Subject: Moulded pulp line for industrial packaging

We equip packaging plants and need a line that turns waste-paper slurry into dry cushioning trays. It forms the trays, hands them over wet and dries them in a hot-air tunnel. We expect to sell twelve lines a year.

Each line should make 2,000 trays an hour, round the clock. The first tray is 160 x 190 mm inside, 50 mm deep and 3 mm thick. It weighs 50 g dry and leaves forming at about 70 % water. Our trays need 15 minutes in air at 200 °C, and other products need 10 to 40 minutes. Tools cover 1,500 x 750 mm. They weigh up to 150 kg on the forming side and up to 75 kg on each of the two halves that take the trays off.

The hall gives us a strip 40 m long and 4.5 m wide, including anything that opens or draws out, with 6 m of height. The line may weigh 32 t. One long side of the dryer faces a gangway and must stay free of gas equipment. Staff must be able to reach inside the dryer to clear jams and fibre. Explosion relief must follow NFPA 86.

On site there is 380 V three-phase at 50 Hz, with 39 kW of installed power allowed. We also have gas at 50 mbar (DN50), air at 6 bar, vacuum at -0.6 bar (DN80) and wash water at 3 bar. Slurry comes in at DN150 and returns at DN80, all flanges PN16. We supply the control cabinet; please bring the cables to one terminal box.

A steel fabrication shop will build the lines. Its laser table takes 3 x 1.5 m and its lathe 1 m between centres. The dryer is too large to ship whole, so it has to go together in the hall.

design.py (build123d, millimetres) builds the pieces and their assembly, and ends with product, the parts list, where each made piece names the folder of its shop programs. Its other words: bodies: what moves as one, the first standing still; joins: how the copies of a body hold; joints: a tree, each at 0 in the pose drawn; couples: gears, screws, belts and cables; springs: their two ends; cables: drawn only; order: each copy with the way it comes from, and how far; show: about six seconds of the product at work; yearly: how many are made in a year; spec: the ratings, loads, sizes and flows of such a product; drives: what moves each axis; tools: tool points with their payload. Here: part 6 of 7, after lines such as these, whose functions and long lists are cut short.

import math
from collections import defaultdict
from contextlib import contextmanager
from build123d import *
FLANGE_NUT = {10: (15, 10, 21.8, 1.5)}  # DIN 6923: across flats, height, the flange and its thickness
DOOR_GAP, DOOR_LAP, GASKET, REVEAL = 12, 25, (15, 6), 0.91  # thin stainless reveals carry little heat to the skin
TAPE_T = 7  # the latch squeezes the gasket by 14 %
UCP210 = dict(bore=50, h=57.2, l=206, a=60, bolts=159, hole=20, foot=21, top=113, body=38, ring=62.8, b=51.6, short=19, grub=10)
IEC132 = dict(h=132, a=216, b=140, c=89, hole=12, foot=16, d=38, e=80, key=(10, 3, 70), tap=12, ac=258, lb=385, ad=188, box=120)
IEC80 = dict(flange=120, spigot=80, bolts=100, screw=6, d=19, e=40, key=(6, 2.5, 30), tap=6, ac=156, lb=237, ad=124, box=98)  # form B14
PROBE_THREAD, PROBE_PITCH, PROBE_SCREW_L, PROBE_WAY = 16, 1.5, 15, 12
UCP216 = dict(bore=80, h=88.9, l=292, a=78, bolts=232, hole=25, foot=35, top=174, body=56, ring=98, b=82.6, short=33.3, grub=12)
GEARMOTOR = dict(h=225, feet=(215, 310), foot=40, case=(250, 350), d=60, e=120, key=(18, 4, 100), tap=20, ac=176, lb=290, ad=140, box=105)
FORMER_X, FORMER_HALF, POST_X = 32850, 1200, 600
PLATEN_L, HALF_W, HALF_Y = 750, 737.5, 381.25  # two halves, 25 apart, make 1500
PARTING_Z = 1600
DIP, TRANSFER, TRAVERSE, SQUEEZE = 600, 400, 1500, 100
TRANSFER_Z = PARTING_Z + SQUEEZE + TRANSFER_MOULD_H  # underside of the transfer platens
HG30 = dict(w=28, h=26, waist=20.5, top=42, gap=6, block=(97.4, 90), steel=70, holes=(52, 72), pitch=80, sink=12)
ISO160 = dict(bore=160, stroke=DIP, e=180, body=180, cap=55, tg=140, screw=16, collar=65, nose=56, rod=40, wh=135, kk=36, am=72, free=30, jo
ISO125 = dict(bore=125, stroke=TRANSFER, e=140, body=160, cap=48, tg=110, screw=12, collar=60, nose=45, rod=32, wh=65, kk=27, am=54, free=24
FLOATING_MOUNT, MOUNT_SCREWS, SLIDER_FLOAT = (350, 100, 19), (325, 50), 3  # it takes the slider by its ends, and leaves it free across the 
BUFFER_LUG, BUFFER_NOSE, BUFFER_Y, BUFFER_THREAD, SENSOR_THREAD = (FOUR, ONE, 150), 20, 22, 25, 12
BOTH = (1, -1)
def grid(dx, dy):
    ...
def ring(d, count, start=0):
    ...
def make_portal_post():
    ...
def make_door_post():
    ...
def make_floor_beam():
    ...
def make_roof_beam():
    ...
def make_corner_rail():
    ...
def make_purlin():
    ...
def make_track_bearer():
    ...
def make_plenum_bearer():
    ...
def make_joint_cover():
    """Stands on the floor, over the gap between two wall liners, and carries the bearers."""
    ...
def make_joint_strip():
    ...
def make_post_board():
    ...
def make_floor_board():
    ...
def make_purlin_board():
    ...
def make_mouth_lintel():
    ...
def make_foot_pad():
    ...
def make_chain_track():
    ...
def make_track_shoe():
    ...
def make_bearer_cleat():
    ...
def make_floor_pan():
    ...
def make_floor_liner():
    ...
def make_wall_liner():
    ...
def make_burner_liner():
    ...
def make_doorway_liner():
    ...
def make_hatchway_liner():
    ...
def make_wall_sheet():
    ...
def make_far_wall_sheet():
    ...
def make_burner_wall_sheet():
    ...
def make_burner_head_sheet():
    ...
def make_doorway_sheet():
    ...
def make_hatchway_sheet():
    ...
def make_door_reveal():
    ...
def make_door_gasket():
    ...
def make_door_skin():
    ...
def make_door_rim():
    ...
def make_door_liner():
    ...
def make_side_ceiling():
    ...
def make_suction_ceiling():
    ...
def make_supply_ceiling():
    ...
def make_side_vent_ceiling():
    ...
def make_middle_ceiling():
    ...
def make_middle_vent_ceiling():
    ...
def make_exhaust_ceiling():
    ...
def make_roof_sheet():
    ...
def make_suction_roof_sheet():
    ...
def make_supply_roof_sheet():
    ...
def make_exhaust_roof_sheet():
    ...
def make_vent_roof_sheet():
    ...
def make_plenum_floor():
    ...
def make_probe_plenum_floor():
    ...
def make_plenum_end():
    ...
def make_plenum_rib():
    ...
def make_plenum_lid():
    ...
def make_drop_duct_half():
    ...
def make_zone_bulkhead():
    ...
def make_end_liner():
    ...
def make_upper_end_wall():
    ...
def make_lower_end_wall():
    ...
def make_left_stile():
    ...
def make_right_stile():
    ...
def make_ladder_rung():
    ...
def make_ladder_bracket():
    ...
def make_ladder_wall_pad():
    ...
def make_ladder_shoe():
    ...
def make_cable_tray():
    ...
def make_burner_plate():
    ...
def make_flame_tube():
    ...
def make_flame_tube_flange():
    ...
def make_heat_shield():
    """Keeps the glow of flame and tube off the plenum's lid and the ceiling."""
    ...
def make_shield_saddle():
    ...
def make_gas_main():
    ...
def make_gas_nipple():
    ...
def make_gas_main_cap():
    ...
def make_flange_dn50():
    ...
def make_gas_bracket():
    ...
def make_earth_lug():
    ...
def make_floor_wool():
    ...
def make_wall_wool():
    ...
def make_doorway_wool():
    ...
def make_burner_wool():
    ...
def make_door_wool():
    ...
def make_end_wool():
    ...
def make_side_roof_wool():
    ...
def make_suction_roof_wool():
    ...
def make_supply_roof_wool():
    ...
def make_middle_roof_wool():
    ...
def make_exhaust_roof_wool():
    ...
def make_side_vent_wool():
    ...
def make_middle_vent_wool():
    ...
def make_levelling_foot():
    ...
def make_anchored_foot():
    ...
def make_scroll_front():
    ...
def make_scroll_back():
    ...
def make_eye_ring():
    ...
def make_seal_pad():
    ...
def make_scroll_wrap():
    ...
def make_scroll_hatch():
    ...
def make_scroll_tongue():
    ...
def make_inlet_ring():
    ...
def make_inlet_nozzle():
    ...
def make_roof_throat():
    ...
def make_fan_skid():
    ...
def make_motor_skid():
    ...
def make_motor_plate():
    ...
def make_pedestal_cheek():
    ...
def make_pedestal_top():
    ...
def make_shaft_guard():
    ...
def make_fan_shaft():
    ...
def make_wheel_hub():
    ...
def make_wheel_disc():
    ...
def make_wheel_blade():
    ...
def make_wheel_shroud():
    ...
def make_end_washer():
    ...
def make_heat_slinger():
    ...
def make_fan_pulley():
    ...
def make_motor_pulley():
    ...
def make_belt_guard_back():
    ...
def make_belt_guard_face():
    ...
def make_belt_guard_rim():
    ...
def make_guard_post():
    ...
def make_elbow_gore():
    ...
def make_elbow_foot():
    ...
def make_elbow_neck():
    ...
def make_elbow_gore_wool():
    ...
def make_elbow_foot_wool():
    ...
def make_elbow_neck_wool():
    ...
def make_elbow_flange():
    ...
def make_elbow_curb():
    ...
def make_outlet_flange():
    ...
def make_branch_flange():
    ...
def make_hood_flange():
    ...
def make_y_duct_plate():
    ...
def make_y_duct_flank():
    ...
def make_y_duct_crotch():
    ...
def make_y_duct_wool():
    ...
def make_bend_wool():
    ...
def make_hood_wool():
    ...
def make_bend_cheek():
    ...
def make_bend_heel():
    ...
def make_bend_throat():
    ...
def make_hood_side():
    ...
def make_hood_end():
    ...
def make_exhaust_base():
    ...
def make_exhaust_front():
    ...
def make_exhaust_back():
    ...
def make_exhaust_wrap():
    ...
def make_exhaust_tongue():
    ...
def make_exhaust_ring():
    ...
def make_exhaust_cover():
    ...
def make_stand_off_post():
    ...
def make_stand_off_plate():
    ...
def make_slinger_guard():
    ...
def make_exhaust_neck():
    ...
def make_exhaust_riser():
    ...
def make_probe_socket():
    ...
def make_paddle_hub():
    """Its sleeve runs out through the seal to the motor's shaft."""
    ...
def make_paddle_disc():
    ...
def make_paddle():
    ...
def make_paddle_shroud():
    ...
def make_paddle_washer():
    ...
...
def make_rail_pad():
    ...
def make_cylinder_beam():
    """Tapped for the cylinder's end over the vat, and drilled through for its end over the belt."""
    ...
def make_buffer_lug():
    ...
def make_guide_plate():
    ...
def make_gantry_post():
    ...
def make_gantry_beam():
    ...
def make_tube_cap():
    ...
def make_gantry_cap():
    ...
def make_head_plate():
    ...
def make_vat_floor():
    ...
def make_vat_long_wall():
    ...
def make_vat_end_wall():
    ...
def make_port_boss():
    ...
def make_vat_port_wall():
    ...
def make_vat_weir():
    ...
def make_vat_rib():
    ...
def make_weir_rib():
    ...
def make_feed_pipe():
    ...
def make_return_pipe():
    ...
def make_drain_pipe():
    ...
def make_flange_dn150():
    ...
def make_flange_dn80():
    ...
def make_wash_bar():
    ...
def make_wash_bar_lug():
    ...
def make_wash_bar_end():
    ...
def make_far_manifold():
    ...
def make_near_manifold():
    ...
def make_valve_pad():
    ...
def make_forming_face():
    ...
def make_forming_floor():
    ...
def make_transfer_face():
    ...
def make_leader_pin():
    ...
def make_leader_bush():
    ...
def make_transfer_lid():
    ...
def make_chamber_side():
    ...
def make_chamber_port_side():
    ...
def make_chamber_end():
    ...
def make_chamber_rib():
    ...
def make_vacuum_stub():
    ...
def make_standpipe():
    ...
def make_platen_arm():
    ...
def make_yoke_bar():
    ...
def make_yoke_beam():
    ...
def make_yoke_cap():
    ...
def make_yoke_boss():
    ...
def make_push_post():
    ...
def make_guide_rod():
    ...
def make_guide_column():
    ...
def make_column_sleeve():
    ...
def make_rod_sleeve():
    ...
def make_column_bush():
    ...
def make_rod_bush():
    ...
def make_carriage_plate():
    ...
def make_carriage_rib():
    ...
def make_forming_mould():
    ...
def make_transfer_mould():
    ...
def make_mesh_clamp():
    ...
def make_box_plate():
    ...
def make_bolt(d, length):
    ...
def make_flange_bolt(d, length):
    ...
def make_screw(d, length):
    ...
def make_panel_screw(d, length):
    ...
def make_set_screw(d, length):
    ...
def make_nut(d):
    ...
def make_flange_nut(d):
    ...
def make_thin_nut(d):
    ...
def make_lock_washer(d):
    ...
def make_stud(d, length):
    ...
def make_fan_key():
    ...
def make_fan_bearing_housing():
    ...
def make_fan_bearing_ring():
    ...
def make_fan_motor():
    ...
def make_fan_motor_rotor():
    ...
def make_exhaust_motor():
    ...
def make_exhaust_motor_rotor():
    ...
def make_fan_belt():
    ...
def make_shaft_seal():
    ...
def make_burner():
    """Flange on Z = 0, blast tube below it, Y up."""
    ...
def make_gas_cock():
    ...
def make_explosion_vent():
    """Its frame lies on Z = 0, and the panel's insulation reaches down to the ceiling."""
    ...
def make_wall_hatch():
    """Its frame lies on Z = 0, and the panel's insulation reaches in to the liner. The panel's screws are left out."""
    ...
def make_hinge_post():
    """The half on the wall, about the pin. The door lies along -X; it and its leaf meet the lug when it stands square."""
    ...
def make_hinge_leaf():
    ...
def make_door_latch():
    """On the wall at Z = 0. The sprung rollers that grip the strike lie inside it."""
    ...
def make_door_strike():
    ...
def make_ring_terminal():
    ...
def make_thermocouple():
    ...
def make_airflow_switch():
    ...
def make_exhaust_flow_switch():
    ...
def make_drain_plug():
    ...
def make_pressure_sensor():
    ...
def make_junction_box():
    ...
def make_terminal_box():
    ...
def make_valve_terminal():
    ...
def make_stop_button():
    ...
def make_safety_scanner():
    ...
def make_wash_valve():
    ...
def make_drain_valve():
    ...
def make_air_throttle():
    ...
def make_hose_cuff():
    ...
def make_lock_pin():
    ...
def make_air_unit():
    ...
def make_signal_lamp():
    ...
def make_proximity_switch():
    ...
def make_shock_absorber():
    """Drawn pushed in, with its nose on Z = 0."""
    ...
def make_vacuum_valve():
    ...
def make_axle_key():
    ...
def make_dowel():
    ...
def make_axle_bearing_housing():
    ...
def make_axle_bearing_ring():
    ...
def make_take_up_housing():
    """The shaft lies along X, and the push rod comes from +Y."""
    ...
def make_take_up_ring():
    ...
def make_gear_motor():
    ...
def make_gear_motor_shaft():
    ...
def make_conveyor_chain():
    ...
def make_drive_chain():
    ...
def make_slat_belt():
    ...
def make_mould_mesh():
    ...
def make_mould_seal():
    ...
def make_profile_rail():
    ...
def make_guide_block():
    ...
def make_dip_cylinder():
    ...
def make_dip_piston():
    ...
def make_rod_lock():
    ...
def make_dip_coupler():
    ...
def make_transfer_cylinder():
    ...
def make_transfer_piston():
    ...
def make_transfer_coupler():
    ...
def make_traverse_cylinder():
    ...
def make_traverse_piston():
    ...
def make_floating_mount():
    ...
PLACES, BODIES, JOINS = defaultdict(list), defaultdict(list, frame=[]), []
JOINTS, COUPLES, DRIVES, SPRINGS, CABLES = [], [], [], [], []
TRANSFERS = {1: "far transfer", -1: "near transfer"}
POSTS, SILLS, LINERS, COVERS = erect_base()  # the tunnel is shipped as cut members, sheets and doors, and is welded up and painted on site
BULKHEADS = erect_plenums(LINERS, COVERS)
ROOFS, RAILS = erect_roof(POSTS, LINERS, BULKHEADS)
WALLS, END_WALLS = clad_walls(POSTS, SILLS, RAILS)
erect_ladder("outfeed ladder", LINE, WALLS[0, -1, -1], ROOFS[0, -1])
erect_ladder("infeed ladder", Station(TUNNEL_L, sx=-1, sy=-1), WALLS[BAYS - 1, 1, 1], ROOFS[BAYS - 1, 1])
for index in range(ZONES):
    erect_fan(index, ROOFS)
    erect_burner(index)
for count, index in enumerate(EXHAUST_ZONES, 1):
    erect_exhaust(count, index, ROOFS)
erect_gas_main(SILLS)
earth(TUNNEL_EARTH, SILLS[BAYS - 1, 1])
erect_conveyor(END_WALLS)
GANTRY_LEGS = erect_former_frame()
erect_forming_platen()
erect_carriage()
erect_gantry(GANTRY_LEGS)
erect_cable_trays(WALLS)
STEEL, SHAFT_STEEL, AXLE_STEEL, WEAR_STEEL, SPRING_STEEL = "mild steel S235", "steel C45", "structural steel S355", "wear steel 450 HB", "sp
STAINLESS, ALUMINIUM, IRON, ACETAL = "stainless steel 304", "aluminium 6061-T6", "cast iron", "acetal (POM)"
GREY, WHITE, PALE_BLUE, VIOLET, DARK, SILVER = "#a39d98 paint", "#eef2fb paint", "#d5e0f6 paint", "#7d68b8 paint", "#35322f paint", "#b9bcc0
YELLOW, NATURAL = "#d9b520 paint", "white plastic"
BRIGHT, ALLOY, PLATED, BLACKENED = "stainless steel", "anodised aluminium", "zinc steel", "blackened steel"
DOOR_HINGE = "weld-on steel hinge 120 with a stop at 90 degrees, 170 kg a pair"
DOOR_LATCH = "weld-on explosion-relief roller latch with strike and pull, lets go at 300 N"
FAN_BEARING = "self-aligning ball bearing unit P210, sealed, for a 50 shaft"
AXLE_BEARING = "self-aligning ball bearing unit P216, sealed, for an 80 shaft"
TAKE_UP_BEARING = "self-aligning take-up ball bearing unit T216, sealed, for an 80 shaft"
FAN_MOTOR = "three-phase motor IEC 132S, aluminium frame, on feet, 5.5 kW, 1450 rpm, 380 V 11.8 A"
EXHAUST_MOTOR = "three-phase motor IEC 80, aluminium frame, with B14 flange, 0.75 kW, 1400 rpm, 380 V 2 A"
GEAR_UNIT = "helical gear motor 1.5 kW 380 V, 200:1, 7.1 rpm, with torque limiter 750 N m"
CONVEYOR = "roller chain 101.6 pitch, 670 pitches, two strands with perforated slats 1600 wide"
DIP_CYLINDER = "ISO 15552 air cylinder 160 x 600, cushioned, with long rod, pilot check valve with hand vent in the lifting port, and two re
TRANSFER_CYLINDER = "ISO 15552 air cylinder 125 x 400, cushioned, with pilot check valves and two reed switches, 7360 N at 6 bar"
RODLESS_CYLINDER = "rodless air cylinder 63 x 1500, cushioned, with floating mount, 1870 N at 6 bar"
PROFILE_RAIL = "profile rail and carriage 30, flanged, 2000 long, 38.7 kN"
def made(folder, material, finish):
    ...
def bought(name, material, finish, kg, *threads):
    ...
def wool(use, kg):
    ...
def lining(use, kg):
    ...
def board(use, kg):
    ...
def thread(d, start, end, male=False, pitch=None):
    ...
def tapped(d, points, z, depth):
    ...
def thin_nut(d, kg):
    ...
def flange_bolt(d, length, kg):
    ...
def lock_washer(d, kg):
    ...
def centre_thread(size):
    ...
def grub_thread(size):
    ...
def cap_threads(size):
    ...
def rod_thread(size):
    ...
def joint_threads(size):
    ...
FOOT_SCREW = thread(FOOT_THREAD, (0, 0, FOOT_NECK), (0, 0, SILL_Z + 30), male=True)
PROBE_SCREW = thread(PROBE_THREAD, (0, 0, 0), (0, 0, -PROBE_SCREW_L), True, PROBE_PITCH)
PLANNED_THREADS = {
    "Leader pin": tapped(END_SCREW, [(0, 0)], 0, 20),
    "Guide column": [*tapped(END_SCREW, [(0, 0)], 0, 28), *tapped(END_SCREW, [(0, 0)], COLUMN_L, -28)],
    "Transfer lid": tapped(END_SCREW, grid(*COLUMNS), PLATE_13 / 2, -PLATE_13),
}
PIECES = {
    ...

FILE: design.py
    "Motor skid": made("motor_skid", STEEL, DARK),
    "Motor plate": made("motor_plate", STEEL, DARK),
    "Pedestal top": made("pedestal_top", STEEL, GREY),
    "Fan shaft": made("fan_shaft", SHAFT_STEEL, BLACKENED),
    "Wheel hub": made("wheel_hub", STEEL, SILVER),
    "Paddle hub": made("paddle_hub", STEEL, SILVER),
    "Heat slinger": made("heat_slinger", ALUMINIUM, ALLOY),
    "Fan pulley": made("fan_pulley", IRON, BLACKENED),
    "Motor pulley": made("motor_pulley", IRON, BLACKENED),
    "Wheel disc": made("wheel_disc", STEEL, SILVER),
    "Wheel blade": made("wheel_blade", AXLE_STEEL, SILVER),
    "Wheel shroud": made("wheel_shroud", STEEL, SILVER),
    "Paddle disc": made("paddle_disc", STEEL, SILVER),
    "Paddle": made("paddle", STEEL, SILVER),
    "Paddle shroud": made("paddle_shroud", STEEL, SILVER),
    "End washer": made("end_washer", STEEL, PLATED),
    "Paddle washer": made("paddle_washer", STEEL, PLATED),
    "Guard post": made("guard_post", STEEL, GREY),
    "Elbow gore": made("elbow_gore", STEEL, WHITE),
    "Elbow foot": made("elbow_foot", STEEL, WHITE),
    "Elbow neck": made("elbow_neck", STEEL, WHITE),
    "Elbow flange": made("elbow_flange", STEEL, WHITE),
    "Outlet flange": made("outlet_flange", STEEL, WHITE),
    "Branch flange": made("branch_flange", STEEL, WHITE),
    "Hood flange": made("hood_flange", STEEL, WHITE),
    "Exhaust back": made("exhaust_back", STEEL, WHITE),
    "Exhaust front": made("exhaust_front", STEEL, WHITE),
    "Exhaust cover": made("exhaust_cover", STEEL, WHITE),
    "Stand-off post": made("stand_off_post", STEEL, WHITE),
    "Stand-off plate": made("stand_off_plate", STEEL, WHITE),
    "Slinger guard": made("slinger_guard", STEEL, WHITE),
    "Stack plate": made("stack_plate", STEEL, WHITE),
    "Y duct plate": made("y_duct_plate", STEEL, WHITE),
    "Y duct flank": made("y_duct_flank", STEEL, WHITE),
    "Y duct crotch": made("y_duct_crotch", STEEL, WHITE),
    "Hood side": made("hood_side", STEEL, WHITE),
    "Hood end": made("hood_end", STEEL, WHITE),
    "Exhaust base": made("exhaust_base", STEEL, WHITE),
    "Exhaust ring": made("exhaust_ring", STEEL, WHITE),
    "Elbow curb": made("elbow_curb", STEEL, WHITE),
    "Exhaust neck": made("exhaust_neck", STAINLESS, WHITE),
    "Exhaust riser": made("exhaust_riser", STAINLESS, WHITE),
    "Probe socket": made("probe_socket", STAINLESS, BRIGHT),
    "Stack": made("stack", STAINLESS, WHITE),
    "Outfeed rail": made("outfeed_rail", STEEL, GREY),
    "Infeed rail": made("infeed_rail", STEEL, GREY),
    "End post": made("end_post", STEEL, GREY),
    "Take-up post": made("take_up_post", STEEL, GREY),
    "Post sleeve": made("post_sleeve", STEEL, GREY),
    "Outfeed cover": made("outfeed_cover", STEEL, DARK),
    "Infeed cover": made("infeed_cover", STEEL, DARK),
    "Nip guard": made("nip_guard", STEEL, DARK),
    "End beam": made("end_beam", STEEL, GREY),
    "End bearer": made("end_bearer", STEEL, GREY),
    "End track": made("end_track", STEEL, DARK),
    "Head rail": made("head_rail", STEEL, GREY),
    "Take-up guide": made("take_up_guide", STEEL, GREY),
    "Take-up keeper": made("take_up_keeper", STEEL, GREY),
    "Take-up stop": made("take_up_stop", STEEL, GREY),
    "Take-up washer": made("take_up_washer", STEEL, PLATED),
    "Take-up spring": made("take_up_spring", SPRING_STEEL, DARK),
    "Spring seat": made("spring_seat", STEEL, GREY),
    "Bearing pad": made("bearing_pad", STEEL, GREY),
    "Sensor lug": made("sensor_lug", STEEL, GREY),
    "Outfeed side": made("outfeed_side", STEEL, GREY),
    "Drive side": made("drive_side", STEEL, GREY),
    "Infeed side": made("infeed_side", STEEL, GREY),
    "Outfeed skirt": made("outfeed_skirt", STEEL, GREY),
    "Infeed skirt": made("infeed_skirt", STEEL, GREY),
    "Outfeed panel": made("outfeed_panel", STEEL, GREY),
    "Infeed panel": made("infeed_panel", STEEL, GREY),
    "Tail hood": made("tail_hood", STEEL, GREY),
    "Tail hood cheek": made("tail_hood_cheek", STEEL, GREY),
    "Chain guard face": made("chain_guard_face", STEEL, GREY),
    "Chain guard rim": made("chain_guard_rim", STEEL, GREY),
    "Torque tube": made("torque_tube", AXLE_STEEL, DARK),
    "Stub axle": made("stub_axle", AXLE_STEEL, DARK),
    "Drive axle": made("drive_axle", AXLE_STEEL, DARK),
    "Drive hub": made("drive_hub", AXLE_STEEL, DARK),
    "Sprocket hub": made("sprocket_hub", SHAFT_STEEL, BLACKENED),
    "Belt sprocket": made("belt_sprocket", WEAR_STEEL, BLACKENED),
    "Chain wheel": made("chain_wheel", WEAR_STEEL, BLACKENED),
    "Drive sprocket": made("drive_sprocket", AXLE_STEEL, DARK),
    "Chain guard strip": made("chain_guard_strip", STEEL, GREY),
    "Drive washer": made("drive_washer", STEEL, PLATED),
    "Stop button strip": made("stop_button_strip", STEEL, GREY),
    "Terminal box strip": made("terminal_box_strip", STEEL, GREY),
    "Scanner strip": made("scanner_strip", STEEL, GREY),
    "Gear motor bar": made("gear_motor_bar", STEEL, GREY),
    "Gear motor slide": made("gear_motor_slide", STEEL, GREY),
    "Former post": made("former_post", STEEL, PALE_BLUE),
    "Bed rail": made("bed_rail", STEEL, PALE_BLUE),
    "Rail beam": made("rail_beam", STEEL, PALE_BLUE),
    "Post sole": made("post_sole", STEEL, PALE_BLUE),
    "Middle post": made("middle_post", STEEL, PALE_BLUE),
    "Former cross beam": made("former_cross_beam", STEEL, PALE_BLUE),
    "Crown beam": made("crown_beam", STEEL, PALE_BLUE),

    "Crown stud": made("crown_stud", STEEL, PALE_BLUE),
    "Side fascia": made("side_fascia", STEEL, PALE_BLUE),
    "Front fascia": made("front_fascia", STEEL, PALE_BLUE),
    "Rear fascia": made("rear_fascia", STEEL, PALE_BLUE),
    "Rail pad": made("rail_pad", STEEL, PALE_BLUE),
    "Cylinder beam": made("cylinder_beam", STEEL, PALE_BLUE),
    "Buffer lug": made("buffer_lug", STEEL, PALE_BLUE),
    "Guide plate": made("guide_plate", STEEL, PALE_BLUE),
    "Box plate": made("box_plate", STEEL, PALE_BLUE),
    "Gantry post": made("gantry_post", STEEL, GREY),
    "Gantry beam": made("gantry_beam", STEEL, GREY),
    "Gantry cap": made("gantry_cap", STEEL, GREY),
    "Head plate": made("head_plate", STEEL, GREY),
    "Tube cap": made("tube_cap", STAINLESS, BRIGHT),
    "Vat floor": made("vat_floor", STAINLESS, BRIGHT),
    "Vat long wall": made("vat_long_wall", STAINLESS, BRIGHT),
    "Wash bar lug": made("wash_bar_lug", STAINLESS, BRIGHT),
    "Wash bar end": made("wash_bar_end", STAINLESS, BRIGHT),
    "Mesh clamp": made("mesh_clamp", STAINLESS, BRIGHT),
    "Vat end wall": made("vat_end_wall", STAINLESS, BRIGHT),
    "Vat port wall": made("vat_port_wall", STAINLESS, BRIGHT),
    "Vat weir": made("vat_weir", STAINLESS, BRIGHT),
    "Forming floor": made("forming_floor", STAINLESS, BRIGHT),
    "Chamber side": made("chamber_side", STAINLESS, BRIGHT),
    "Chamber port side": made("chamber_port_side", STAINLESS, BRIGHT),
    "Chamber end": made("chamber_end", STAINLESS, BRIGHT),
    "Chamber rib": made("chamber_rib", STAINLESS, BRIGHT),
    "Vat rib": made("vat_rib", STAINLESS, BRIGHT),
    "Weir rib": made("weir_rib", STAINLESS, BRIGHT),
    "Feed pipe": made("feed_pipe", STAINLESS, BRIGHT),
    "Return pipe": made("return_pipe", STAINLESS, BRIGHT),
    "Drain pipe": made("drain_pipe", STAINLESS, BRIGHT),
    "Flange DN150": bought("plate flange DN150 PN16, EN 1092-1 type 01, bored for 165.1 pipe", STAINLESS, BRIGHT, 7.5),
    "Flange DN80": bought("plate flange DN80 PN16, EN 1092-1 type 01", STAINLESS, BRIGHT, 3.7),
    "Wash bar": made("wash_bar", STAINLESS, BRIGHT),
    "Air sparger": made("wash_bar", STAINLESS, BRIGHT),
    "Far manifold": made("far_manifold", STAINLESS, BRIGHT),
    "Near manifold": made("near_manifold", STAINLESS, BRIGHT),
    "Valve pad": made("valve_pad", STAINLESS, BRIGHT),
    "Forming face": made("forming_face", STAINLESS, BRIGHT),
    "Transfer face": made("transfer_face", STAINLESS, BRIGHT),
    "Transfer lid": {**made("transfer_lid", STAINLESS, BRIGHT), "threads": PLANNED_THREADS["Transfer lid"]},
    "Vacuum stub": made("vacuum_stub", STAINLESS, BRIGHT),
    "Standpipe": made("standpipe", STAINLESS, BRIGHT),
    "Platen arm": made("platen_arm", STAINLESS, BRIGHT),
    "Yoke bar": made("yoke_bar", STEEL, VIOLET),
    "Yoke beam": made("yoke_beam", STEEL, VIOLET),
    "Yoke cap": made("yoke_cap", STEEL, VIOLET),
    "Yoke boss": made("yoke_boss", STEEL, VIOLET),
    "Push post": made("push_post", STAINLESS, BRIGHT),
    "Guide column": {**made("guide_column", STAINLESS, BRIGHT), "threads": PLANNED_THREADS["Guide column"]},
    "Guide rod": made("guide_rod", STAINLESS, BRIGHT),
    "Leader pin": {**made("leader_pin", STAINLESS, BRIGHT), "threads": PLANNED_THREADS["Leader pin"]},
    "Column sleeve": made("column_sleeve", ALUMINIUM, ALLOY),
    "Rod sleeve": made("rod_sleeve", ALUMINIUM, ALLOY),
    "Forming mould": made("forming_mould", ALUMINIUM, ALLOY),
    "Transfer mould": made("transfer_mould", ALUMINIUM, ALLOY),
    "Column bush": made("column_bush", ACETAL, NATURAL),
    "Rod bush": made("rod_bush", ACETAL, NATURAL),
    "Leader bush": made("leader_bush", ACETAL, NATURAL),
    "Carriage plate": made("carriage_plate", STEEL, GREY),
    "Carriage rib": made("carriage_rib", STEEL, GREY),
    "Port boss": made("port_boss", STAINLESS, BRIGHT),
    "Floor wool": wool("floor", 61),
    "Wall wool": wool("wall", 37),
    "Burner wool": wool("burner", 23),
    "Doorway wool": wool("doorway", 24),
    "Door wool": wool("door", 17),
    "End wool": wool("end", 10),
    "Side roof wool": wool("side roof", 20),
    "Suction roof wool": wool("suction roof", 18),
    "Supply roof wool": wool("supply roof", 17),
    "Middle roof wool": wool("middle roof", 22),
    "Exhaust roof wool": wool("exhaust roof", 22),
    "Side vent wool": wool("side vent", 12),
    "Middle vent wool": wool("middle vent", 14),
    "Beam wool": wool("roof beam", 0.3),
    "Elbow foot wool": lining("elbow foot", 1),
    "Elbow gore wool": lining("elbow gore", 0.9),
    "Elbow neck wool": lining("elbow neck", 3),
    "Y duct wool": lining("Y duct", 11),
    "Bend wool": lining("bend", 3),
    "Hood wool": lining("hood", 4),
    "Post board": board("post", 2.1),
    "Floor board": board("floor beam", 2.6),
    "Purlin board": board("purlin", 2.1),
    "Door gasket": bought(f"glass fibre oven door tape {GASKET[0]} x {TAPE_T}, self-adhesive", "glass fibre felt", "white fibre", 0.3),
    "Hinge post": bought(DOOR_HINGE, "steel", GREY, 1.1),
    "Hinge leaf": bought(DOOR_HINGE, "steel", GREY, 0.3),
    "Door latch": bought(DOOR_LATCH, "steel", DARK, 1.1),
    "Door strike": bought(DOOR_LATCH, "steel", DARK, 0.6),
    "Explosion vent": bought("insulated explosion relief panel 950 x 640 in a weld-on frame, opens at 20 mbar", "steel", WHITE, 20),
    "Wall hatch": bought("insulated oven hatch 500 x 800 x 105 in a lined weld-on frame, 18 kg panel with two grips, on eight screws", "steel", GREY, 24),
    "Levelling foot": bought("levelling foot M24 x 105, base 130, 3000 kg", "steel", DARK, 2.6, FOOT_SCREW),
    "Anchored foot": bought("rigid levelling foot M24 x 105, base 130, with floor lug and M16 wedge anchor", "steel", DARK, 3.4, FOOT_SCREW),
    "Gas cock": bought("gas ball valve DN20 with weld ends and lever", "steel", YELLOW, 0.6),
    "Ring terminal": bought("crimp ring terminal 35 mm2 for an M8 earth bolt", "copper", "tin", 0.02),
    "Lock washer M6": lock_washer(6, 0.002),
    "Lock washer M10": lock_washer(10, 0.005),
    "Lock washer M12": lock_washer(12, 0.01),
    "Lock washer M16": lock_washer(16, 0.014),
    "Lock washer M20": lock_washer(20, 0.022),
    "Thin nut M12": thin_nut(12, 0.009),
    "Thin nut M20": thin_nut(20, 0.04),
    "Thin nut M25": thin_nut(25, 0.02),
    "Thin nut M27": thin_nut(27, 0.095),
    "Thin nut M36": thin_nut(36, 0.23),
    "Fan key": bought("parallel key DIN6885 A 10 x 8 x 50, steel C45", "steel C45", "bright steel", 0.03),
    "Fan bearing housing": bought(FAN_BEARING, "cast iron", DARK, 2.3),
    "Fan bearing ring": bought(FAN_BEARING, "bearing steel 100Cr6", "bright steel", 0.4, grub_thread(UCP210)),
    "Fan motor": bought(FAN_MOTOR, "aluminium", DARK, 29.8),
    "Fan motor rotor": bought(FAN_MOTOR, "steel C45", "steel", 12.2, centre_thread(IEC132)),
    "Exhaust motor": bought(EXHAUST_MOTOR, "aluminium", "grey paint", 6.7, *tapped(IEC80["screw"], ring(IEC80["bolts"], 4, 45), 0, -14)),
    "Exhaust motor rotor": bought(EXHAUST_MOTOR, "steel C45", "steel", 2.8, centre_thread(IEC80)),
    "Fan belt": {**bought("banded V-belt 2/HB, 17 x 11, pitch length 2240", "rubber", "black rubber", 1), "flexible": True},
    "Shaft seal": bought("carbon ring shaft seal 50 in a flanged case", "cast iron", DARK, 0.9),
    "Burner": bought("gas burner 75 kW with flame controller and double gas valve, 230 V 180 W", "aluminium", "#b8322a paint", 16),
    "Thermocouple": bought("type K thermocouple with terminal head, M16 x 1.5", "stainless steel", "aluminium", 0.35, PROBE_SCREW),
    "Airflow switch": bought("air pressure switch 50 to 500 Pa with probe, M16 x 1.5", "stainless steel", "grey paint", 0.3, PROBE_SCREW),
    "Exhaust flow switch": bought("differential air pressure switch 20 to 200 Pa with pitot probe, M16 x 1.5", "stainless steel", "grey paint", 0.3, PROBE_SCREW),
    "Drain plug": bought("screw plug DIN908 M16x1.5, A2, hexagon socket 8", STAINLESS, BRIGHT, 0.025, thread(PROBE_THREAD, (0, 0, 0), (0, 0, -12), True, PROBE_PITCH)),
    "Junction box": bought("steel junction box 160 x 240 x 100, IP65, with terminals and glands", "steel", "light grey paint", 2.8),
    "Terminal box": bought("steel terminal box 400 x 500 x 200, IP65, 380 V 125 A, with terminals, earth bar and glands", "steel", "light grey paint", 16),
    "Valve terminal": bought("valve terminal 24 V 12 W with 5/3 solenoid valves G1/2, regulator plates and fieldbus input and output module", "aluminium", DARK, 3.2),
    "Stop button": bought("emergency stop button in a box with lugs, two NC contacts, 24 V", "ABS", "red plastic", 0.15),
    "Safety scanner": bought("safety laser scanner, 275 degrees, 3 m field, two channels, 24 V 4 W", "aluminium", DARK, 0.7),
    "Wash valve": bought("coaxial 2/2 solenoid water valve DN10, 24 V 10 W, M16 x 1.5 outlet and hose tail", "stainless steel", BRIGHT, 0.9, PROBE_SCREW),
    "Drain valve": bought("full-bore stainless ball valve DN50 with weld ends and lever", STAINLESS, BRIGHT, 3.2),
    "Air throttle": bought("needle valve with non-return, M16 x 1.5 to 12 push-in", "stainless steel", BRIGHT, 0.15, PROBE_SCREW),
    "Hose cuff": bought("hose cuff for a 60.3 spigot, with stainless worm-drive hose clip", "rubber EPDM", "black rubber", 0.1),
    "Lock pin": bought("stainless locating pin 12 x 70 with knob", "stainless steel", BRIGHT, 0.1),
    "Mould seal": bought("O-ring 502 x 4, EPDM 70", "rubber EPDM", "black rubber", 0.023),
    "Rod lock": bought("spring-applied, air-released rod lock for a 160 cylinder with a 40 rod, holds 13800 N", "aluminium", ALLOY, 10),
    "Pressure sensor": bought("flush pressure sensor -1 to 1 bar, 24 V, 4 to 20 mA, M16 x 1.5", "stainless steel", BRIGHT, 0.2, PROBE_SCREW),
    "Air unit": bought("air filter and regulator G3/4, 6 bar, with pressure switch and 24 V 5 W dump valve", "aluminium", DARK, 1.6),
    "Signal lamp": bought("green LED beacon 90, 24 V 3 W, M20 stem", "PC", "#35b597 plastic", 0.25, thread(20, (0, 0, 0), (0, 0, -22), male=True)),
    "Proximity switch": bought("inductive proximity sensor M12 x 1, 24 V, 4 mm range, with plug", "brass", "nickel", 0.04, thread(SENSOR_THREAD, (0, 0, -15), (0, 0, -62), True, 1)),
    "Shock absorber": bought("hydraulic shock absorber M25 x 1.5 with end stop, 136 J", "steel", BLACKENED, 0.3, thread(BUFFER_THREAD, (0, 0, -15), (0, 0, -80), True, 1.5)),
    "Vacuum valve": bought("coaxial 3/2 vacuum and blow-off solenoid valve DN50, 24 V 20 W", "stainless steel", DARK, 2.4),
    "Axle key": bought("parallel key DIN6885 A 22 x 14 x 80, steel C45", "steel C45", "bright steel", 0.18),
    "Dowel": {"bought": "ISO2338 12x24", "material": STAINLESS, "finish": BRIGHT},
    "Axle bearing housing": bought(AXLE_BEARING, "cast iron", DARK, 7.4),
    "Axle bearing ring": bought(AXLE_BEARING, "bearing steel 100Cr6", "bright steel", 1.6, grub_thread(UCP216)),
    "Take-up housing": bought(TAKE_UP_BEARING, "cast iron", DARK, 7),
    "Take-up ring": bought(TAKE_UP_BEARING, "bearing steel 100Cr6", "bright steel", 1.6, grub_thread({**UCP216, "h": 0})),
    "Gear motor": bought(GEAR_UNIT, "cast iron", "#51687f paint", 68),
    "Gear motor shaft": bought(GEAR_UNIT, "steel C45", "steel", 10, centre_thread(GEARMOTOR)),
    "Conveyor chain": bought(CONVEYOR, "steel", "grey steel", 370),
    "Slat belt": bought(CONVEYOR, "galvanised steel", "#d9d0c6 paint", 1850),
    "Drive chain": bought("roller chain 20B-1, simplex, 72 pitches", "steel", "grey steel", 8.5),
    "Profile rail": bought(PROFILE_RAIL, "bearing steel", "ground steel", 8.9),
    "Guide block": bought(PROFILE_RAIL, "bearing steel", "ground steel", 1.1, *tapped(10, grid(*HG30["holes"]), HG30["top"], -16)),
    "Dip cylinder": bought(DIP_CYLINDER, "aluminium", ALLOY, 15, *cap_threads(ISO160)),
    "Dip piston": bought(DIP_CYLINDER, "chromed steel C45", "chrome", 9, rod_thread(ISO160)),
    "Dip coupler": bought("self-aligning rod coupler M36 x 2", "steel", PLATED, 4.2, *joint_threads(ISO160)),
    "Transfer cylinder": bought(TRANSFER_CYLINDER, "aluminium", ALLOY, 7.5, *cap_threads(ISO125)),
    "Transfer piston": bought(TRANSFER_CYLINDER, "chromed steel C45", "chrome", 4.5, rod_thread(ISO125)),
    "Transfer coupler": bought("self-aligning rod coupler M27 x 2", "steel", PLATED, 1.7, *joint_threads(ISO125)),
    "Traverse cylinder": bought(RODLESS_CYLINDER, "aluminium", ALLOY, 19),
    "Traverse piston": bought(RODLESS_CYLINDER, "aluminium", ALLOY, 3.4),
    "Floating mount": bought(RODLESS_CYLINDER, "steel", PLATED, 1.3, *tapped(8, grid(*MOUNT_SCREWS), 0, -FLOATING_MOUNT[2])),
    "Mould mesh": bought("woven stainless wire cloth, 50 mesh, dressed over the mould", STAINLESS, BRIGHT, 0.3),
    "Bolt M8x12": {"bought": "ISO4017 M8x12"},
    "Bolt M8x16": {"bought": "ISO4017 M8x16"},
    "Bolt M8x20": {"bought": "ISO4017 M8x20"},
    "Bolt M8x30": {"bought": "ISO4017 M8x30"},
    "Bolt M10x25": {"bought": "ISO4017 M10x25"},
    "Bolt M10x40": {"bought": "ISO4017 M10x40"},
    "Bolt M12x25": {"bought": "ISO4017 M12x25"},
    "Bolt M12x35": {"bought": "ISO4017 M12x35"},
    "Bolt M12x70": {"bought": "ISO4017 M12x70"},
    "Bolt M16x45": {"bought": "ISO4017 M16x45"},
    "Bolt M16x70": {"bought": "ISO4017 M16x70"},
    "Bolt M20x40": {"bought": "ISO4017 M20x40"},
    "Bolt M20x60": {"bought": "ISO4017 M20x60"},
    "Flange bolt M6x20": flange_bolt(6, 20, 0.007),
    "Flange bolt M6x35": flange_bolt(6, 35, 0.01),
    "Flange bolt M8x25": flange_bolt(8, 25, 0.017),
    "Flange bolt M8x40": flange_bolt(8, 40, 0.022),
    "Flange nut M10": bought("flange nut M10, smooth, class 8, zinc plated, DIN 6923", "steel", PLATED, 0.013, *tapped(10, [(0, 0)], 0, FLANGE_NUT[10][1])),
    "Nut M10": {"bought": "ISO4032 M10"},
    "Nut M24": {"bought": "ISO4032 M24"},
    "Panel screw M5x8": {"bought": "ISO7380 M5x8"},
    "Screw M6x10": {"bought": "ISO4762 M6x10", "material": STAINLESS, "finish": BRIGHT},
    "Screw M6x16": {"bought": "ISO4762 M6x16", "material": STAINLESS, "finish": BRIGHT},
    "Screw M8x25": {"bought": "ISO4762 M8x25", "material": STAINLESS, "finish": BRIGHT},
    "Screw M8x30": {"bought": "ISO4762 M8x30", "material": STAINLESS, "finish": BRIGHT},
    "Screw M10x30": {"bought": "ISO4762 M10x30", "material": STAINLESS, "finish": BRIGHT},
    "Screw M10x35": {"bought": "ISO4762 M10x35", "material": STAINLESS, "finish": BRIGHT},
    "Screw M10x90": {"bought": "ISO4762 M10x90", "material": STAINLESS, "finish": BRIGHT},
    "Screw M12x40": {"bought": "ISO4762 M12x40", "material": STAINLESS, "finish": BRIGHT},
    "Screw M16x150": {"bought": "ISO4762 M16x150", "material": STAINLESS, "finish": BRIGHT},
    "Set screw M8x12": {"bought": "ISO4026 M8x12"},
    "Set screw M10x10": {"bought": "ISO4026 M10x10"},
    "Set screw M12x12": {"bought": "ISO4026 M12x12"},
    "Set screw M12x30": {"bought": "ISO4026 M12x30"},
    "Stud M12x30": {"bought": "ROD M12x30", "material": STAINLESS, "finish": BRIGHT},
    "Stud M20x60": {"bought": "ROD M20x60", "material": STAINLESS, "finish": BRIGHT},
    "Stud M24x420": {"bought": "ROD M24x420"},
    "Stud M24x820": {"bought": "ROD M24x820"},
}


def copies(piece, shape):
    return [place * shape for place in PLACES[piece]]


if __name__ == "__main__":
    assembly = Compound(children=[
        *copies("Portal post", make_portal_post()),  # Portal post
        *copies("Door post", make_door_post()),  # Door post
        *copies("Roof beam", make_roof_beam()),  # Roof beam
        *copies("Purlin", make_purlin()),  # Purlin
        *copies("Floor beam", make_floor_beam()),  # Floor beam
        *copies("Corner rail", make_corner_rail()),  # Corner rail
        *copies("Track bearer", make_track_bearer()),  # Track bearer
        *copies("Plenum bearer", make_plenum_bearer()),  # Plenum bearer
        *copies("Mouth lintel", make_mouth_lintel()),  # Mouth lintel
        *copies("Joint cover", make_joint_cover()),  # Joint cover
        *copies("Foot pad", make_foot_pad()),  # Foot pad
        *copies("Earth lug", make_earth_lug()),  # Earth lug
        *copies("Eye ring", make_eye_ring()),  # Eye ring
        *copies("Seal pad", make_seal_pad()),  # Seal pad
        *copies("Gas main", make_gas_main()),  # Gas main
        *copies("Gas nipple", make_gas_nipple()),  # Gas nipple
        *copies("Gas main cap", make_gas_main_cap()),  # Gas main cap
        *copies("Flange DN50", make_flange_dn50()),  # Flange DN50
        *copies("Gas bracket", make_gas_bracket()),  # Gas bracket
        *copies("Chain track", make_chain_track()),  # Chain track
        *copies("Track shoe", make_track_shoe()),  # Track shoe
        *copies("Bearer cleat", make_bearer_cleat()),  # Bearer cleat
        *copies("Cable tray", make_cable_tray()),  # Cable tray
        *copies("Floor pan", make_floor_pan()),  # Floor pan
        *copies("Floor liner", make_floor_liner()),  # Floor liner
        *copies("Joint strip", make_joint_strip()),  # Joint strip
        *copies("Wall liner", make_wall_liner()),  # Wall liner
        *copies("Burner liner", make_burner_liner()),  # Burner liner
        *copies("Doorway liner", make_doorway_liner()),  # Doorway liner
        *copies("Hatchway liner", make_hatchway_liner()),  # Hatchway liner
        *copies("Door liner", make_door_liner()),  # Door liner
        *copies("Side ceiling", make_side_ceiling()),  # Side ceiling
        *copies("Suction ceiling", make_suction_ceiling()),  # Suction ceiling
        *copies("Supply ceiling", make_supply_ceiling()),  # Supply ceiling
        *copies("Side vent ceiling", make_side_vent_ceiling()),  # Side vent ceiling
        *copies("Middle ceiling", make_middle_ceiling()),  # Middle ceiling
        *copies("Middle vent ceiling", make_middle_vent_ceiling()),  # Middle vent ceiling
        *copies("Exhaust ceiling", make_exhaust_ceiling()),  # Exhaust ceiling
        *copies("Plenum floor", make_plenum_floor()),  # Plenum floor
        *copies("Probe plenum floor", make_probe_plenum_floor()),  # Probe plenum floor
        *copies("Plenum rib", make_plenum_rib()),  # Plenum rib
        *copies("Plenum end", make_plenum_end()),  # Plenum end
        *copies("Plenum lid", make_plenum_lid()),  # Plenum lid
        *copies("Drop duct half", make_drop_duct_half()),  # Drop duct half
        *copies("Zone bulkhead", make_zone_bulkhead()),  # Zone bulkhead
        *copies("End liner", make_end_liner()),  # End liner
        *copies("Roof throat", make_roof_throat()),  # Roof throat
        *copies("Wall sheet", make_wall_sheet()),  # Wall sheet
        *copies("Far wall sheet", make_far_wall_sheet()),  # Far wall sheet
        *copies("Burner wall sheet", make_burner_wall_sheet()),  # Burner wall sheet
        *copies("Burner head sheet", make_burner_head_sheet()),  # Burner head sheet
        *copies("Doorway sheet", make_doorway_sheet()),  # Doorway sheet
        *copies("Hatchway sheet", make_hatchway_sheet()),  # Hatchway sheet
        *copies("Door skin", make_door_skin()),  # Door skin
        *copies("Door reveal", make_door_reveal()),  # Door reveal
        *copies("Door rim", make_door_rim()),  # Door rim
        *copies("Upper end wall", make_upper_end_wall()),  # Upper end wall
        *copies("Lower end wall", make_lower_end_wall()),  # Lower end wall
        *copies("Bend cheek", make_bend_cheek()),  # Bend cheek
        *copies("Bend heel", make_bend_heel()),  # Bend heel
        *copies("Bend throat", make_bend_throat()),  # Bend throat
        *copies("Belt guard face", make_belt_guard_face()),  # Belt guard face
        *copies("Belt guard rim", make_belt_guard_rim()),  # Belt guard rim
        *copies("Shaft guard", make_shaft_guard()),  # Shaft guard
        *copies("Roof sheet", make_roof_sheet()),  # Roof sheet
        *copies("Suction roof sheet", make_suction_roof_sheet()),  # Suction roof sheet
        *copies("Supply roof sheet", make_supply_roof_sheet()),  # Supply roof sheet
        *copies("Exhaust roof sheet", make_exhaust_roof_sheet()),  # Exhaust roof sheet
        *copies("Vent roof sheet", make_vent_roof_sheet()),  # Vent roof sheet
        *copies("Exhaust wrap", make_exhaust_wrap()),  # Exhaust wrap
        *copies("Exhaust tongue", make_exhaust_tongue()),  # Exhaust tongue
        *copies("End roof sheet", make_roof_sheet()),  # End roof sheet
        *copies("Left stile", make_left_stile()),  # Left stile
        *copies("Right stile", make_right_stile()),  # Right stile
        *copies("Ladder rung", make_ladder_rung()),  # Ladder rung
        *copies("Ladder bracket", make_ladder_bracket()),  # Ladder bracket
        *copies("Inlet ring", make_inlet_ring()),  # Inlet ring
        *copies("Ladder shoe", make_ladder_shoe()),  # Ladder shoe
        *copies("Ladder wall pad", make_ladder_wall_pad()),  # Ladder wall pad
        *copies("Pedestal cheek", make_pedestal_cheek()),  # Pedestal cheek
        *copies("Belt guard back", make_belt_guard_back()),  # Belt guard back
        *copies("Burner plate", make_burner_plate()),  # Burner plate
        *copies("Flame tube", make_flame_tube()),  # Flame tube
        *copies("Flame tube flange", make_flame_tube_flange()),  # Flame tube flange
        *copies("Heat shield", make_heat_shield()),  # Heat shield
        *copies("Shield saddle", make_shield_saddle()),  # Shield saddle
        *copies("Scroll front", make_scroll_front()),  # Scroll front
        *copies("Scroll back", make_scroll_back()),  # Scroll back
        *copies("Scroll wrap", make_scroll_wrap()),  # Scroll wrap
        *copies("Scroll hatch", make_scroll_hatch()),  # Scroll hatch
        *copies("Scroll tongue", make_scroll_tongue()),  # Scroll tongue
        *copies("Inlet nozzle", make_inlet_nozzle()),  # Inlet nozzle
        *copies("Fan skid", make_fan_skid()),  # Fan skid
        *copies("Motor skid", make_motor_skid()),  # Motor skid
        *copies("Motor plate", make_motor_plate()),  # Motor plate
        *copies("Pedestal top", make_pedestal_top()),  # Pedestal top
        *copies("Fan shaft", make_fan_shaft()),  # Fan shaft
        *copies("Wheel hub", make_wheel_hub()),  # Wheel hub
        *copies("Paddle hub", make_paddle_hub()),  # Paddle hub
        *copies("Heat slinger", make_heat_slinger()),  # Heat slinger
        *copies("Fan pulley", make_fan_pulley()),  # Fan pulley
        *copies("Motor pulley", make_motor_pulley()),  # Motor pulley
        *copies("Wheel disc", make_wheel_disc()),  # Wheel disc
        *copies("Wheel blade", make_wheel_blade()),  # Wheel blade
        *copies("Wheel shroud", make_wheel_shroud()),  # Wheel shroud
        *copies("Paddle disc", make_paddle_disc()),  # Paddle disc
        *copies("Paddle", make_paddle()),  # Paddle
        *copies("Paddle shroud", make_paddle_shroud()),  # Paddle shroud
        *copies("End washer", make_end_washer()),  # End washer
        *copies("Paddle washer", make_paddle_washer()),  # Paddle washer
        *copies("Guard post", make_guard_post()),  # Guard post
        *copies("Elbow gore", make_elbow_gore()),  # Elbow gore
        *copies("Elbow foot", make_elbow_foot()),  # Elbow foot
        *copies("Elbow neck", make_elbow_neck()),  # Elbow neck
        *copies("Elbow flange", make_elbow_flange()),  # Elbow flange
        *copies("Outlet flange", make_outlet_flange()),  # Outlet flange
        *copies("Branch flange", make_branch_flange()),  # Branch flange
        *copies("Hood flange", make_hood_flange()),  # Hood flange
        *copies("Exhaust back", make_exhaust_back()),  # Exhaust back
        *copies("Exhaust front", make_exhaust_front()),  # Exhaust front
        *copies("Exhaust cover", make_exhaust_cover()),  # Exhaust cover
        *copies("Stand-off post", make_stand_off_post()),  # Stand-off post
        *copies("Stand-off plate", make_stand_off_plate()),  # Stand-off plate
        *copies("Slinger guard", make_slinger_guard()),  # Slinger guard
        *copies("Stack plate", make_stack_plate()),  # Stack plate
        *copies("Y duct plate", make_y_duct_plate()),  # Y duct plate
        *copies("Y duct flank", make_y_duct_flank()),  # Y duct flank
        *copies("Y duct crotch", make_y_duct_crotch()),  # Y duct crotch
        *copies("Hood side", make_hood_side()),  # Hood side
        *copies("Hood end", make_hood_end()),  # Hood end
        *copies("Exhaust base", make_exhaust_base()),  # Exhaust base
        *copies("Exhaust ring", make_exhaust_ring()),  # Exhaust ring
        *copies("Elbow curb", make_elbow_curb()),  # Elbow curb
        *copies("Exhaust neck", make_exhaust_neck()),  # Exhaust neck
        *copies("Exhaust riser", make_exhaust_riser()),  # Exhaust riser
        *copies("Probe socket", make_probe_socket()),  # Probe socket
        *copies("Stack", make_stack()),  # Stack
        *copies("Outfeed rail", make_outfeed_rail()),  # Outfeed rail
        *copies("Infeed rail", make_infeed_rail()),  # Infeed rail
        *copies("End post", make_end_post()),  # End post
        *copies("Take-up post", make_take_up_post()),  # Take-up post
        *copies("Post sleeve", make_post_sleeve()),  # Post sleeve
        *copies("Outfeed cover", make_outfeed_cover()),  # Outfeed cover
        *copies("Infeed cover", make_infeed_cover()),  # Infeed cover
        *copies("Nip guard", make_nip_guard()),  # Nip guard
        *copies("End beam", make_end_beam()),  # End beam
        *copies("End bearer", make_end_bearer()),  # End bearer
        *copies("End track", make_end_track()),  # End track
        *copies("Head rail", make_head_rail()),  # Head rail
        *copies("Take-up guide", make_take_up_guide()),  # Take-up guide
        *copies("Take-up keeper", make_take_up_keeper()),  # Take-up keeper
        *copies("Take-up stop", make_take_up_stop()),  # Take-up stop
        *copies("Take-up washer", make_take_up_washer()),  # Take-up washer
        *copies("Take-up spring", make_take_up_spring()),  # Take-up spring
        *copies("Spring seat", make_spring_seat()),  # Spring seat
        *copies("Bearing pad", make_bearing_pad()),  # Bearing pad
        *copies("Sensor lug", make_sensor_lug()),  # Sensor lug
        *copies("Outfeed side", make_outfeed_side()),  # Outfeed side
        *copies("Drive side", make_drive_side()),  # Drive side
        *copies("Infeed side", make_infeed_side()),  # Infeed side
        *copies("Outfeed skirt", make_outfeed_skirt()),  # Outfeed skirt
        *copies("Infeed skirt", make_infeed_skirt()),  # Infeed skirt
        *copies("Outfeed panel", make_outfeed_panel()),  # Outfeed panel
        *copies("Infeed panel", make_infeed_panel()),  # Infeed panel
        *copies("Tail hood", make_tail_hood()),  # Tail hood
        *copies("Tail hood cheek", make_tail_hood_cheek()),  # Tail hood cheek
        *copies("Chain guard face", make_chain_guard_face()),  # Chain guard face
        *copies("Chain guard rim", make_chain_guard_rim()),  # Chain guard rim
        *copies("Torque tube", make_torque_tube()),  # Torque tube
        *copies("Stub axle", make_stub_axle()),  # Stub axle
        *copies("Drive axle", make_drive_axle()),  # Drive axle
        *copies("Drive hub", make_drive_hub()),  # Drive hub
        *copies("Sprocket hub", make_sprocket_hub()),  # Sprocket hub
        *copies("Belt sprocket", make_belt_sprocket()),  # Belt sprocket
        *copies("Chain wheel", make_chain_wheel()),  # Chain wheel
        *copies("Drive sprocket", make_drive_sprocket()),  # Drive sprocket
        *copies("Chain guard strip", make_chain_guard_strip()),  # Chain guard strip
        *copies("Drive washer", make_drive_washer()),  # Drive washer
        *copies("Stop button strip", make_stop_button_strip()),  # Stop button strip
        *copies("Terminal box strip", make_terminal_box_strip()),  # Terminal box strip
        *copies("Scanner strip", make_scanner_strip()),  # Scanner strip
        *copies("Gear motor bar", make_gear_motor_bar()),  # Gear motor bar
        *copies("Gear motor slide", make_gear_motor_slide()),  # Gear motor slide
        *copies("Former post", make_former_post()),  # Former post
        *copies("Bed rail", make_bed_rail()),  # Bed rail
        *copies("Rail beam", make_rail_beam()),  # Rail beam
        *copies("Post sole", make_post_sole()),  # Post sole
        *copies("Middle post", make_middle_post()),  # Middle post
        *copies("Former cross beam", make_former_cross_beam()),  # Former cross beam
        *copies("Crown beam", make_crown_beam()),  # Crown beam
        *copies("Crown stud", make_crown_stud()),  # Crown stud
        *copies("Side fascia", make_side_fascia()),  # Side fascia
        *copies("Front fascia", make_front_fascia()),  # Front fascia
        *copies("Rear fascia", make_rear_fascia()),  # Rear fascia
        *copies("Rail pad", make_rail_pad()),  # Rail pad
        *copies("Cylinder beam", make_cylinder_beam()),  # Cylinder beam
        *copies("Buffer lug", make_buffer_lug()),  # Buffer lug
        *copies("Guide plate", make_guide_plate()),  # Guide plate
        *copies("Box plate", make_box_plate()),  # Box plate
        *copies("Gantry post", make_gantry_post()),  # Gantry post
        *copies("Gantry beam", make_gantry_beam()),  # Gantry beam
        *copies("Gantry cap", make_gantry_cap()),  # Gantry cap
        *copies("Head plate", make_head_plate()),  # Head plate
        *copies("Tube cap", make_tube_cap()),  # Tube cap
        *copies("Vat floor", make_vat_floor()),  # Vat floor
        *copies("Vat long wall", make_vat_long_wall()),  # Vat long wall
        *copies("Wash bar lug", make_wash_bar_lug()),  # Wash bar lug
        *copies("Wash bar end", make_wash_bar_end()),  # Wash bar end
        *copies("Mesh clamp", make_mesh_clamp()),  # Mesh clamp
        *copies("Vat end wall", make_vat_end_wall()),  # Vat end wall
        *copies("Vat port wall", make_vat_port_wall()),  # Vat port wall
        *copies("Vat weir", make_vat_weir()),  # Vat weir
        *copies("Forming floor", make_forming_floor()),  # Forming floor
        *copies("Chamber side", make_chamber_side()),  # Chamber side
        *copies("Chamber port side", make_chamber_port_side()),  # Chamber port side
        *copies("Chamber end", make_chamber_end()),  # Chamber end
        *copies("Chamber rib", make_chamber_rib()),  # Chamber rib
        *copies("Vat rib", make_vat_rib()),  # Vat rib
        *copies("Weir rib", make_weir_rib()),  # Weir rib
        *copies("Feed pipe", make_feed_pipe()),  # Feed pipe
        *copies("Return pipe", make_return_pipe()),  # Return pipe
        *copies("Drain pipe", make_drain_pipe()),  # Drain pipe
        *copies("Flange DN150", make_flange_dn150()),  # Flange DN150
        *copies("Flange DN80", make_flange_dn80()),  # Flange DN80
        *copies("Wash bar", make_wash_bar()),  # Wash bar
        *copies("Air sparger", make_wash_bar()),  # Air sparger
        *copies("Far manifold", make_far_manifold()),  # Far manifold
        *copies("Near manifold", make_near_manifold()),  # Near manifold
        *copies("Valve pad", make_valve_pad()),  # Valve pad
        *copies("Forming face", make_forming_face()),  # Forming face
        *copies("Transfer face", make_transfer_face()),  # Transfer face
        *copies("Transfer lid", make_transfer_lid()),  # Transfer lid
        *copies("Vacuum stub", make_vacuum_stub()),  # Vacuum stub
        *copies("Standpipe", make_standpipe()),  # Standpipe
        *copies("Platen arm", make_platen_arm()),  # Platen arm
        *copies("Yoke bar", make_yoke_bar()),  # Yoke bar
        *copies("Yoke beam", make_yoke_beam()),  # Yoke beam
        *copies("Yoke cap", make_yoke_cap()),  # Yoke cap
        *copies("Yoke boss", make_yoke_boss()),  # Yoke boss
        *copies("Push post", make_push_post()),  # Push post
        *copies("Guide column", make_guide_column()),  # Guide column
        *copies("Guide rod", make_guide_rod()),  # Guide rod
        *copies("Leader pin", make_leader_pin()),  # Leader pin
        *copies("Column sleeve", make_column_sleeve()),  # Column sleeve
        *copies("Rod sleeve", make_rod_sleeve()),  # Rod sleeve
        *copies("Forming mould", make_forming_mould()),  # Forming mould
        *copies("Transfer mould", make_transfer_mould()),  # Transfer mould
        *copies("Column bush", make_column_bush()),  # Column bush
        *copies("Rod bush", make_rod_bush()),  # Rod bush
        *copies("Leader bush", make_leader_bush()),  # Leader bush
        *copies("Carriage plate", make_carriage_plate()),  # Carriage plate
        *copies("Carriage rib", make_carriage_rib()),  # Carriage rib

        *copies("Port boss", make_port_boss()),  # Port boss
        *copies("Floor wool", make_floor_wool()),  # Floor wool
        *copies("Wall wool", make_wall_wool()),  # Wall wool
        *copies("Burner wool", make_burner_wool()),  # Burner wool
        *copies("Doorway wool", make_doorway_wool()),  # Doorway wool
        *copies("Door wool", make_door_wool()),  # Door wool
        *copies("End wool", make_end_wool()),  # End wool
        *copies("Side roof wool", make_side_roof_wool()),  # Side roof wool
        *copies("Suction roof wool", make_suction_roof_wool()),  # Suction roof wool
        *copies("Supply roof wool", make_supply_roof_wool()),  # Supply roof wool
        *copies("Middle roof wool", make_middle_roof_wool()),  # Middle roof wool
        *copies("Exhaust roof wool", make_exhaust_roof_wool()),  # Exhaust roof wool
        *copies("Side vent wool", make_side_vent_wool()),  # Side vent wool
        *copies("Middle vent wool", make_middle_vent_wool()),  # Middle vent wool
        *copies("Beam wool", make_floor_board()),  # Beam wool
        *copies("Elbow foot wool", make_elbow_foot_wool()),  # Elbow foot wool
        *copies("Elbow gore wool", make_elbow_gore_wool()),  # Elbow gore wool
        *copies("Elbow neck wool", make_elbow_neck_wool()),  # Elbow neck wool
        *copies("Y duct wool", make_y_duct_wool()),  # Y duct wool
        *copies("Bend wool", make_bend_wool()),  # Bend wool
        *copies("Hood wool", make_hood_wool()),  # Hood wool
        *copies("Post board", make_post_board()),  # Post board
        *copies("Floor board", make_floor_board()),  # Floor board
        *copies("Purlin board", make_purlin_board()),  # Purlin board
        *copies("Door gasket", make_door_gasket()),  # Door gasket
        *copies("Hinge post", make_hinge_post()),  # Hinge post
        *copies("Hinge leaf", make_hinge_leaf()),  # Hinge leaf
        *copies("Door latch", make_door_latch()),  # Door latch
        *copies("Door strike", make_door_strike()),  # Door strike
        *copies("Explosion vent", make_explosion_vent()),  # Explosion vent
        *copies("Wall hatch", make_wall_hatch()),  # Wall hatch
        *copies("Levelling foot", make_levelling_foot()),  # Levelling foot
        *copies("Anchored foot", make_anchored_foot()),  # Anchored foot
        *copies("Gas cock", make_gas_cock()),  # Gas cock
        *copies("Ring terminal", make_ring_terminal()),  # Ring terminal
        *copies("Lock washer M6", make_lock_washer(6)),  # Lock washer M6
        *copies("Lock washer M10", make_lock_washer(10)),  # Lock washer M10
        *copies("Lock washer M12", make_lock_washer(12)),  # Lock washer M12
        *copies("Lock washer M16", make_lock_washer(16)),  # Lock washer M16
        *copies("Lock washer M20", make_lock_washer(20)),  # Lock washer M20
        *copies("Thin nut M12", make_thin_nut(12)),  # Thin nut M12
        *copies("Thin nut M20", make_thin_nut(20)),  # Thin nut M20
        *copies("Thin nut M25", make_thin_nut(25)),  # Thin nut M25
        *copies("Thin nut M27", make_thin_nut(27)),  # Thin nut M27
        *copies("Thin nut M36", make_thin_nut(36)),  # Thin nut M36
        *copies("Fan key", make_fan_key()),  # Fan key
        *copies("Fan bearing housing", make_fan_bearing_housing()),  # Fan bearing housing
        *copies("Fan bearing ring", make_fan_bearing_ring()),  # Fan bearing ring
        *copies("Fan motor", make_fan_motor()),  # Fan motor
        *copies("Fan motor rotor", make_fan_motor_rotor()),  # Fan motor rotor
        *copies("Exhaust motor", make_exhaust_motor()),  # Exhaust motor
        *copies("Exhaust motor rotor", make_exhaust_motor_rotor()),  # Exhaust motor rotor
        *copies("Fan belt", make_fan_belt()),  # Fan belt
        *copies("Shaft seal", make_shaft_seal()),  # Shaft seal
        *copies("Burner", make_burner()),  # Burner
        *copies("Thermocouple", make_thermocouple()),  # Thermocouple
        *copies("Airflow switch", make_airflow_switch()),  # Airflow switch
        *copies("Exhaust flow switch", make_exhaust_flow_switch()),  # Exhaust flow switch
        *copies("Drain plug", make_drain_plug()),  # Drain plug
        *copies("Junction box", make_junction_box()),  # Junction box
        *copies("Terminal box", make_terminal_box()),  # Terminal box
        *copies("Valve terminal", make_valve_terminal()),  # Valve terminal
        *copies("Stop button", make_stop_button()),  # Stop button
        *copies("Safety scanner", make_safety_scanner()),  # Safety scanner
        *copies("Wash valve", make_wash_valve()),  # Wash valve
        *copies("Drain valve", make_drain_valve()),  # Drain valve
        *copies("Air throttle", make_air_throttle()),  # Air throttle
        *copies("Hose cuff", make_hose_cuff()),  # Hose cuff
        *copies("Lock pin", make_lock_pin()),  # Lock pin
        *copies("Mould seal", make_mould_seal()),  # Mould seal
        *copies("Rod lock", make_rod_lock()),  # Rod lock
        *copies("Pressure sensor", make_pressure_sensor()),  # Pressure sensor
        *copies("Air unit", make_air_unit()),  # Air unit
        *copies("Signal lamp", make_signal_lamp()),  # Signal lamp
        *copies("Proximity switch", make_proximity_switch()),  # Proximity switch
        *copies("Shock absorber", make_shock_absorber()),  # Shock absorber
        *copies("Vacuum valve", make_vacuum_valve()),  # Vacuum valve
        *copies("Axle key", make_axle_key()),  # Axle key
        *copies("Dowel", make_dowel()),  # Dowel
        *copies("Axle bearing housing", make_axle_bearing_housing()),  # Axle bearing housing
        *copies("Axle bearing ring", make_axle_bearing_ring()),  # Axle bearing ring
        *copies("Take-up housing", make_take_up_housing()),  # Take-up housing
        *copies("Take-up ring", make_take_up_ring()),  # Take-up ring
        *copies("Gear motor", make_gear_motor()),  # Gear motor
        *copies("Gear motor shaft", make_gear_motor_shaft()),  # Gear motor shaft
        *copies("Conveyor chain", make_conveyor_chain()),  # Conveyor chain
        *copies("Slat belt", make_slat_belt()),  # Slat belt
        *copies("Drive chain", make_drive_chain()),  # Drive chain
        *copies("Profile rail", make_profile_rail()),  # Profile rail
        *copies("Guide block", make_guide_block()),  # Guide block
        *copies("Dip cylinder", make_dip_cylinder()),  # Dip cylinder
        *copies("Dip piston", make_dip_piston()),  # Dip piston
        *copies("Dip coupler", make_dip_coupler()),  # Dip coupler
        *copies("Transfer cylinder", make_transfer_cylinder()),  # Transfer cylinder
        *copies("Transfer piston", make_transfer_piston()),  # Transfer piston
        *copies("Transfer coupler", make_transfer_coupler()),  # Transfer coupler
        *copies("Traverse cylinder", make_traverse_cylinder()),  # Traverse cylinder
        *copies("Traverse piston", make_traverse_piston()),  # Traverse piston
        *copies("Floating mount", make_floating_mount()),  # Floating mount
        *copies("Mould mesh", make_mould_mesh()),  # Mould mesh
        *copies("Bolt M8x12", make_bolt(8, 12)),  # Bolt M8x12
        *copies("Bolt M8x16", make_bolt(8, 16)),  # Bolt M8x16
        *copies("Bolt M8x20", make_bolt(8, 20)),  # Bolt M8x20
        *copies("Bolt M8x30", make_bolt(8, 30)),  # Bolt M8x30
        *copies("Bolt M10x25", make_bolt(10, 25)),  # Bolt M10x25
        *copies("Bolt M10x40", make_bolt(10, 40)),  # Bolt M10x40
        *copies("Bolt M12x25", make_bolt(12, 25)),  # Bolt M12x25
        *copies("Bolt M12x35", make_bolt(12, 35)),  # Bolt M12x35
        *copies("Bolt M12x70", make_bolt(12, 70)),  # Bolt M12x70
        *copies("Bolt M16x45", make_bolt(16, 45)),  # Bolt M16x45
        *copies("Bolt M16x70", make_bolt(16, 70)),  # Bolt M16x70
        *copies("Bolt M20x40", make_bolt(20, 40)),  # Bolt M20x40
        *copies("Bolt M20x60", make_bolt(20, 60)),  # Bolt M20x60
        *copies("Flange bolt M6x20", make_flange_bolt(6, 20)),  # Flange bolt M6x20
        *copies("Flange bolt M6x35", make_flange_bolt(6, 35)),  # Flange bolt M6x35
        *copies("Flange bolt M8x25", make_flange_bolt(8, 25)),  # Flange bolt M8x25
        *copies("Flange bolt M8x40", make_flange_bolt(8, 40)),  # Flange bolt M8x40
        *copies("Flange nut M10", make_flange_nut(10)),  # Flange nut M10
        *copies("Nut M10", make_nut(10)),  # Nut M10
        *copies("Nut M24", make_nut(24)),  # Nut M24
        *copies("Panel screw M5x8", make_panel_screw(5, 8)),  # Panel screw M5x8
        *copies("Screw M6x10", make_screw(6, 10)),  # Screw M6x10
        *copies("Screw M6x16", make_screw(6, 16)),  # Screw M6x16
        *copies("Screw M8x25", make_screw(8, 25)),  # Screw M8x25
        *copies("Screw M8x30", make_screw(8, 30)),  # Screw M8x30
        *copies("Screw M10x30", make_screw(10, 30)),  # Screw M10x30
        *copies("Screw M10x35", make_screw(10, 35)),  # Screw M10x35
        *copies("Screw M10x90", make_screw(10, 90)),  # Screw M10x90
        *copies("Screw M12x40", make_screw(12, 40)),  # Screw M12x40
        *copies("Screw M16x150", make_screw(16, 150)),  # Screw M16x150
        *copies("Set screw M8x12", make_set_screw(8, 12)),  # Set screw M8x12
        *copies("Set screw M10x10", make_set_screw(10, 10)),  # Set screw M10x10
        *copies("Set screw M12x12", make_set_screw(12, 12)),  # Set screw M12x12
        *copies("Set screw M12x30", make_set_screw(12, 30)),  # Set screw M12x30
        *copies("Stud M12x30", make_stud(12, 30)),  # Stud M12x30
        *copies("Stud M20x60", make_stud(20, 60)),  # Stud M20x60
        *copies("Stud M24x420", make_stud(24, 420)),  # Stud M24x420
        *copies("Stud M24x820", make_stud(24, 820)),  # Stud M24x820
    ])


def running(seconds, **moves):
    time = sum(stroke["seconds"] for stroke in SHOW) + seconds
    turning = {name: 720 * time for name in BODIES if name.startswith(("fan", "exhaust")) and "motor" not in name}
    strokes = {name: value for key, value in moves.items() for name in (TRANSFERS.values() if key == "transfer" else [key])}
    SHOW.append({"move": {**strokes, **turning, "head shaft": 24 * time}, "seconds": seconds, "steady": True})


SHOW = []
running(1, dip=DIP)
running(1, dip=0)
running(1, carriage=TRAVERSE)
running(0.5, transfer=SQUEEZE)
running(0.5, transfer=0)
running(1, carriage=0)
running(0.75, transfer=TRANSFER)
running(0.5, transfer=0)

product = {
    "name": "Moulded pulp production line for industrial packaging",
    "yearly": 12,
    "pieces": PIECES,
    "bodies": BODIES,
    "joins": JOINS,  # threads without lock washer or lock nut get thread locker, which also seals those in the platens; it isn't listed
    "joints": JOINTS,
    "couples": COUPLES,
    "drives": DRIVES,
    "springs": SPRINGS,
    "tools": [{"on": "Forming face-1", "at": [FORMER_X, 0, PARTING_Z], "payload_kg": 150},
              *[{"on": f"Transfer face-{k}", "at": [FORMER_X - TRAVERSE, s * HALF_Y, TRANSFER_Z], "payload_kg": 75} for k, s in enumerate(BOTH, 1)]],
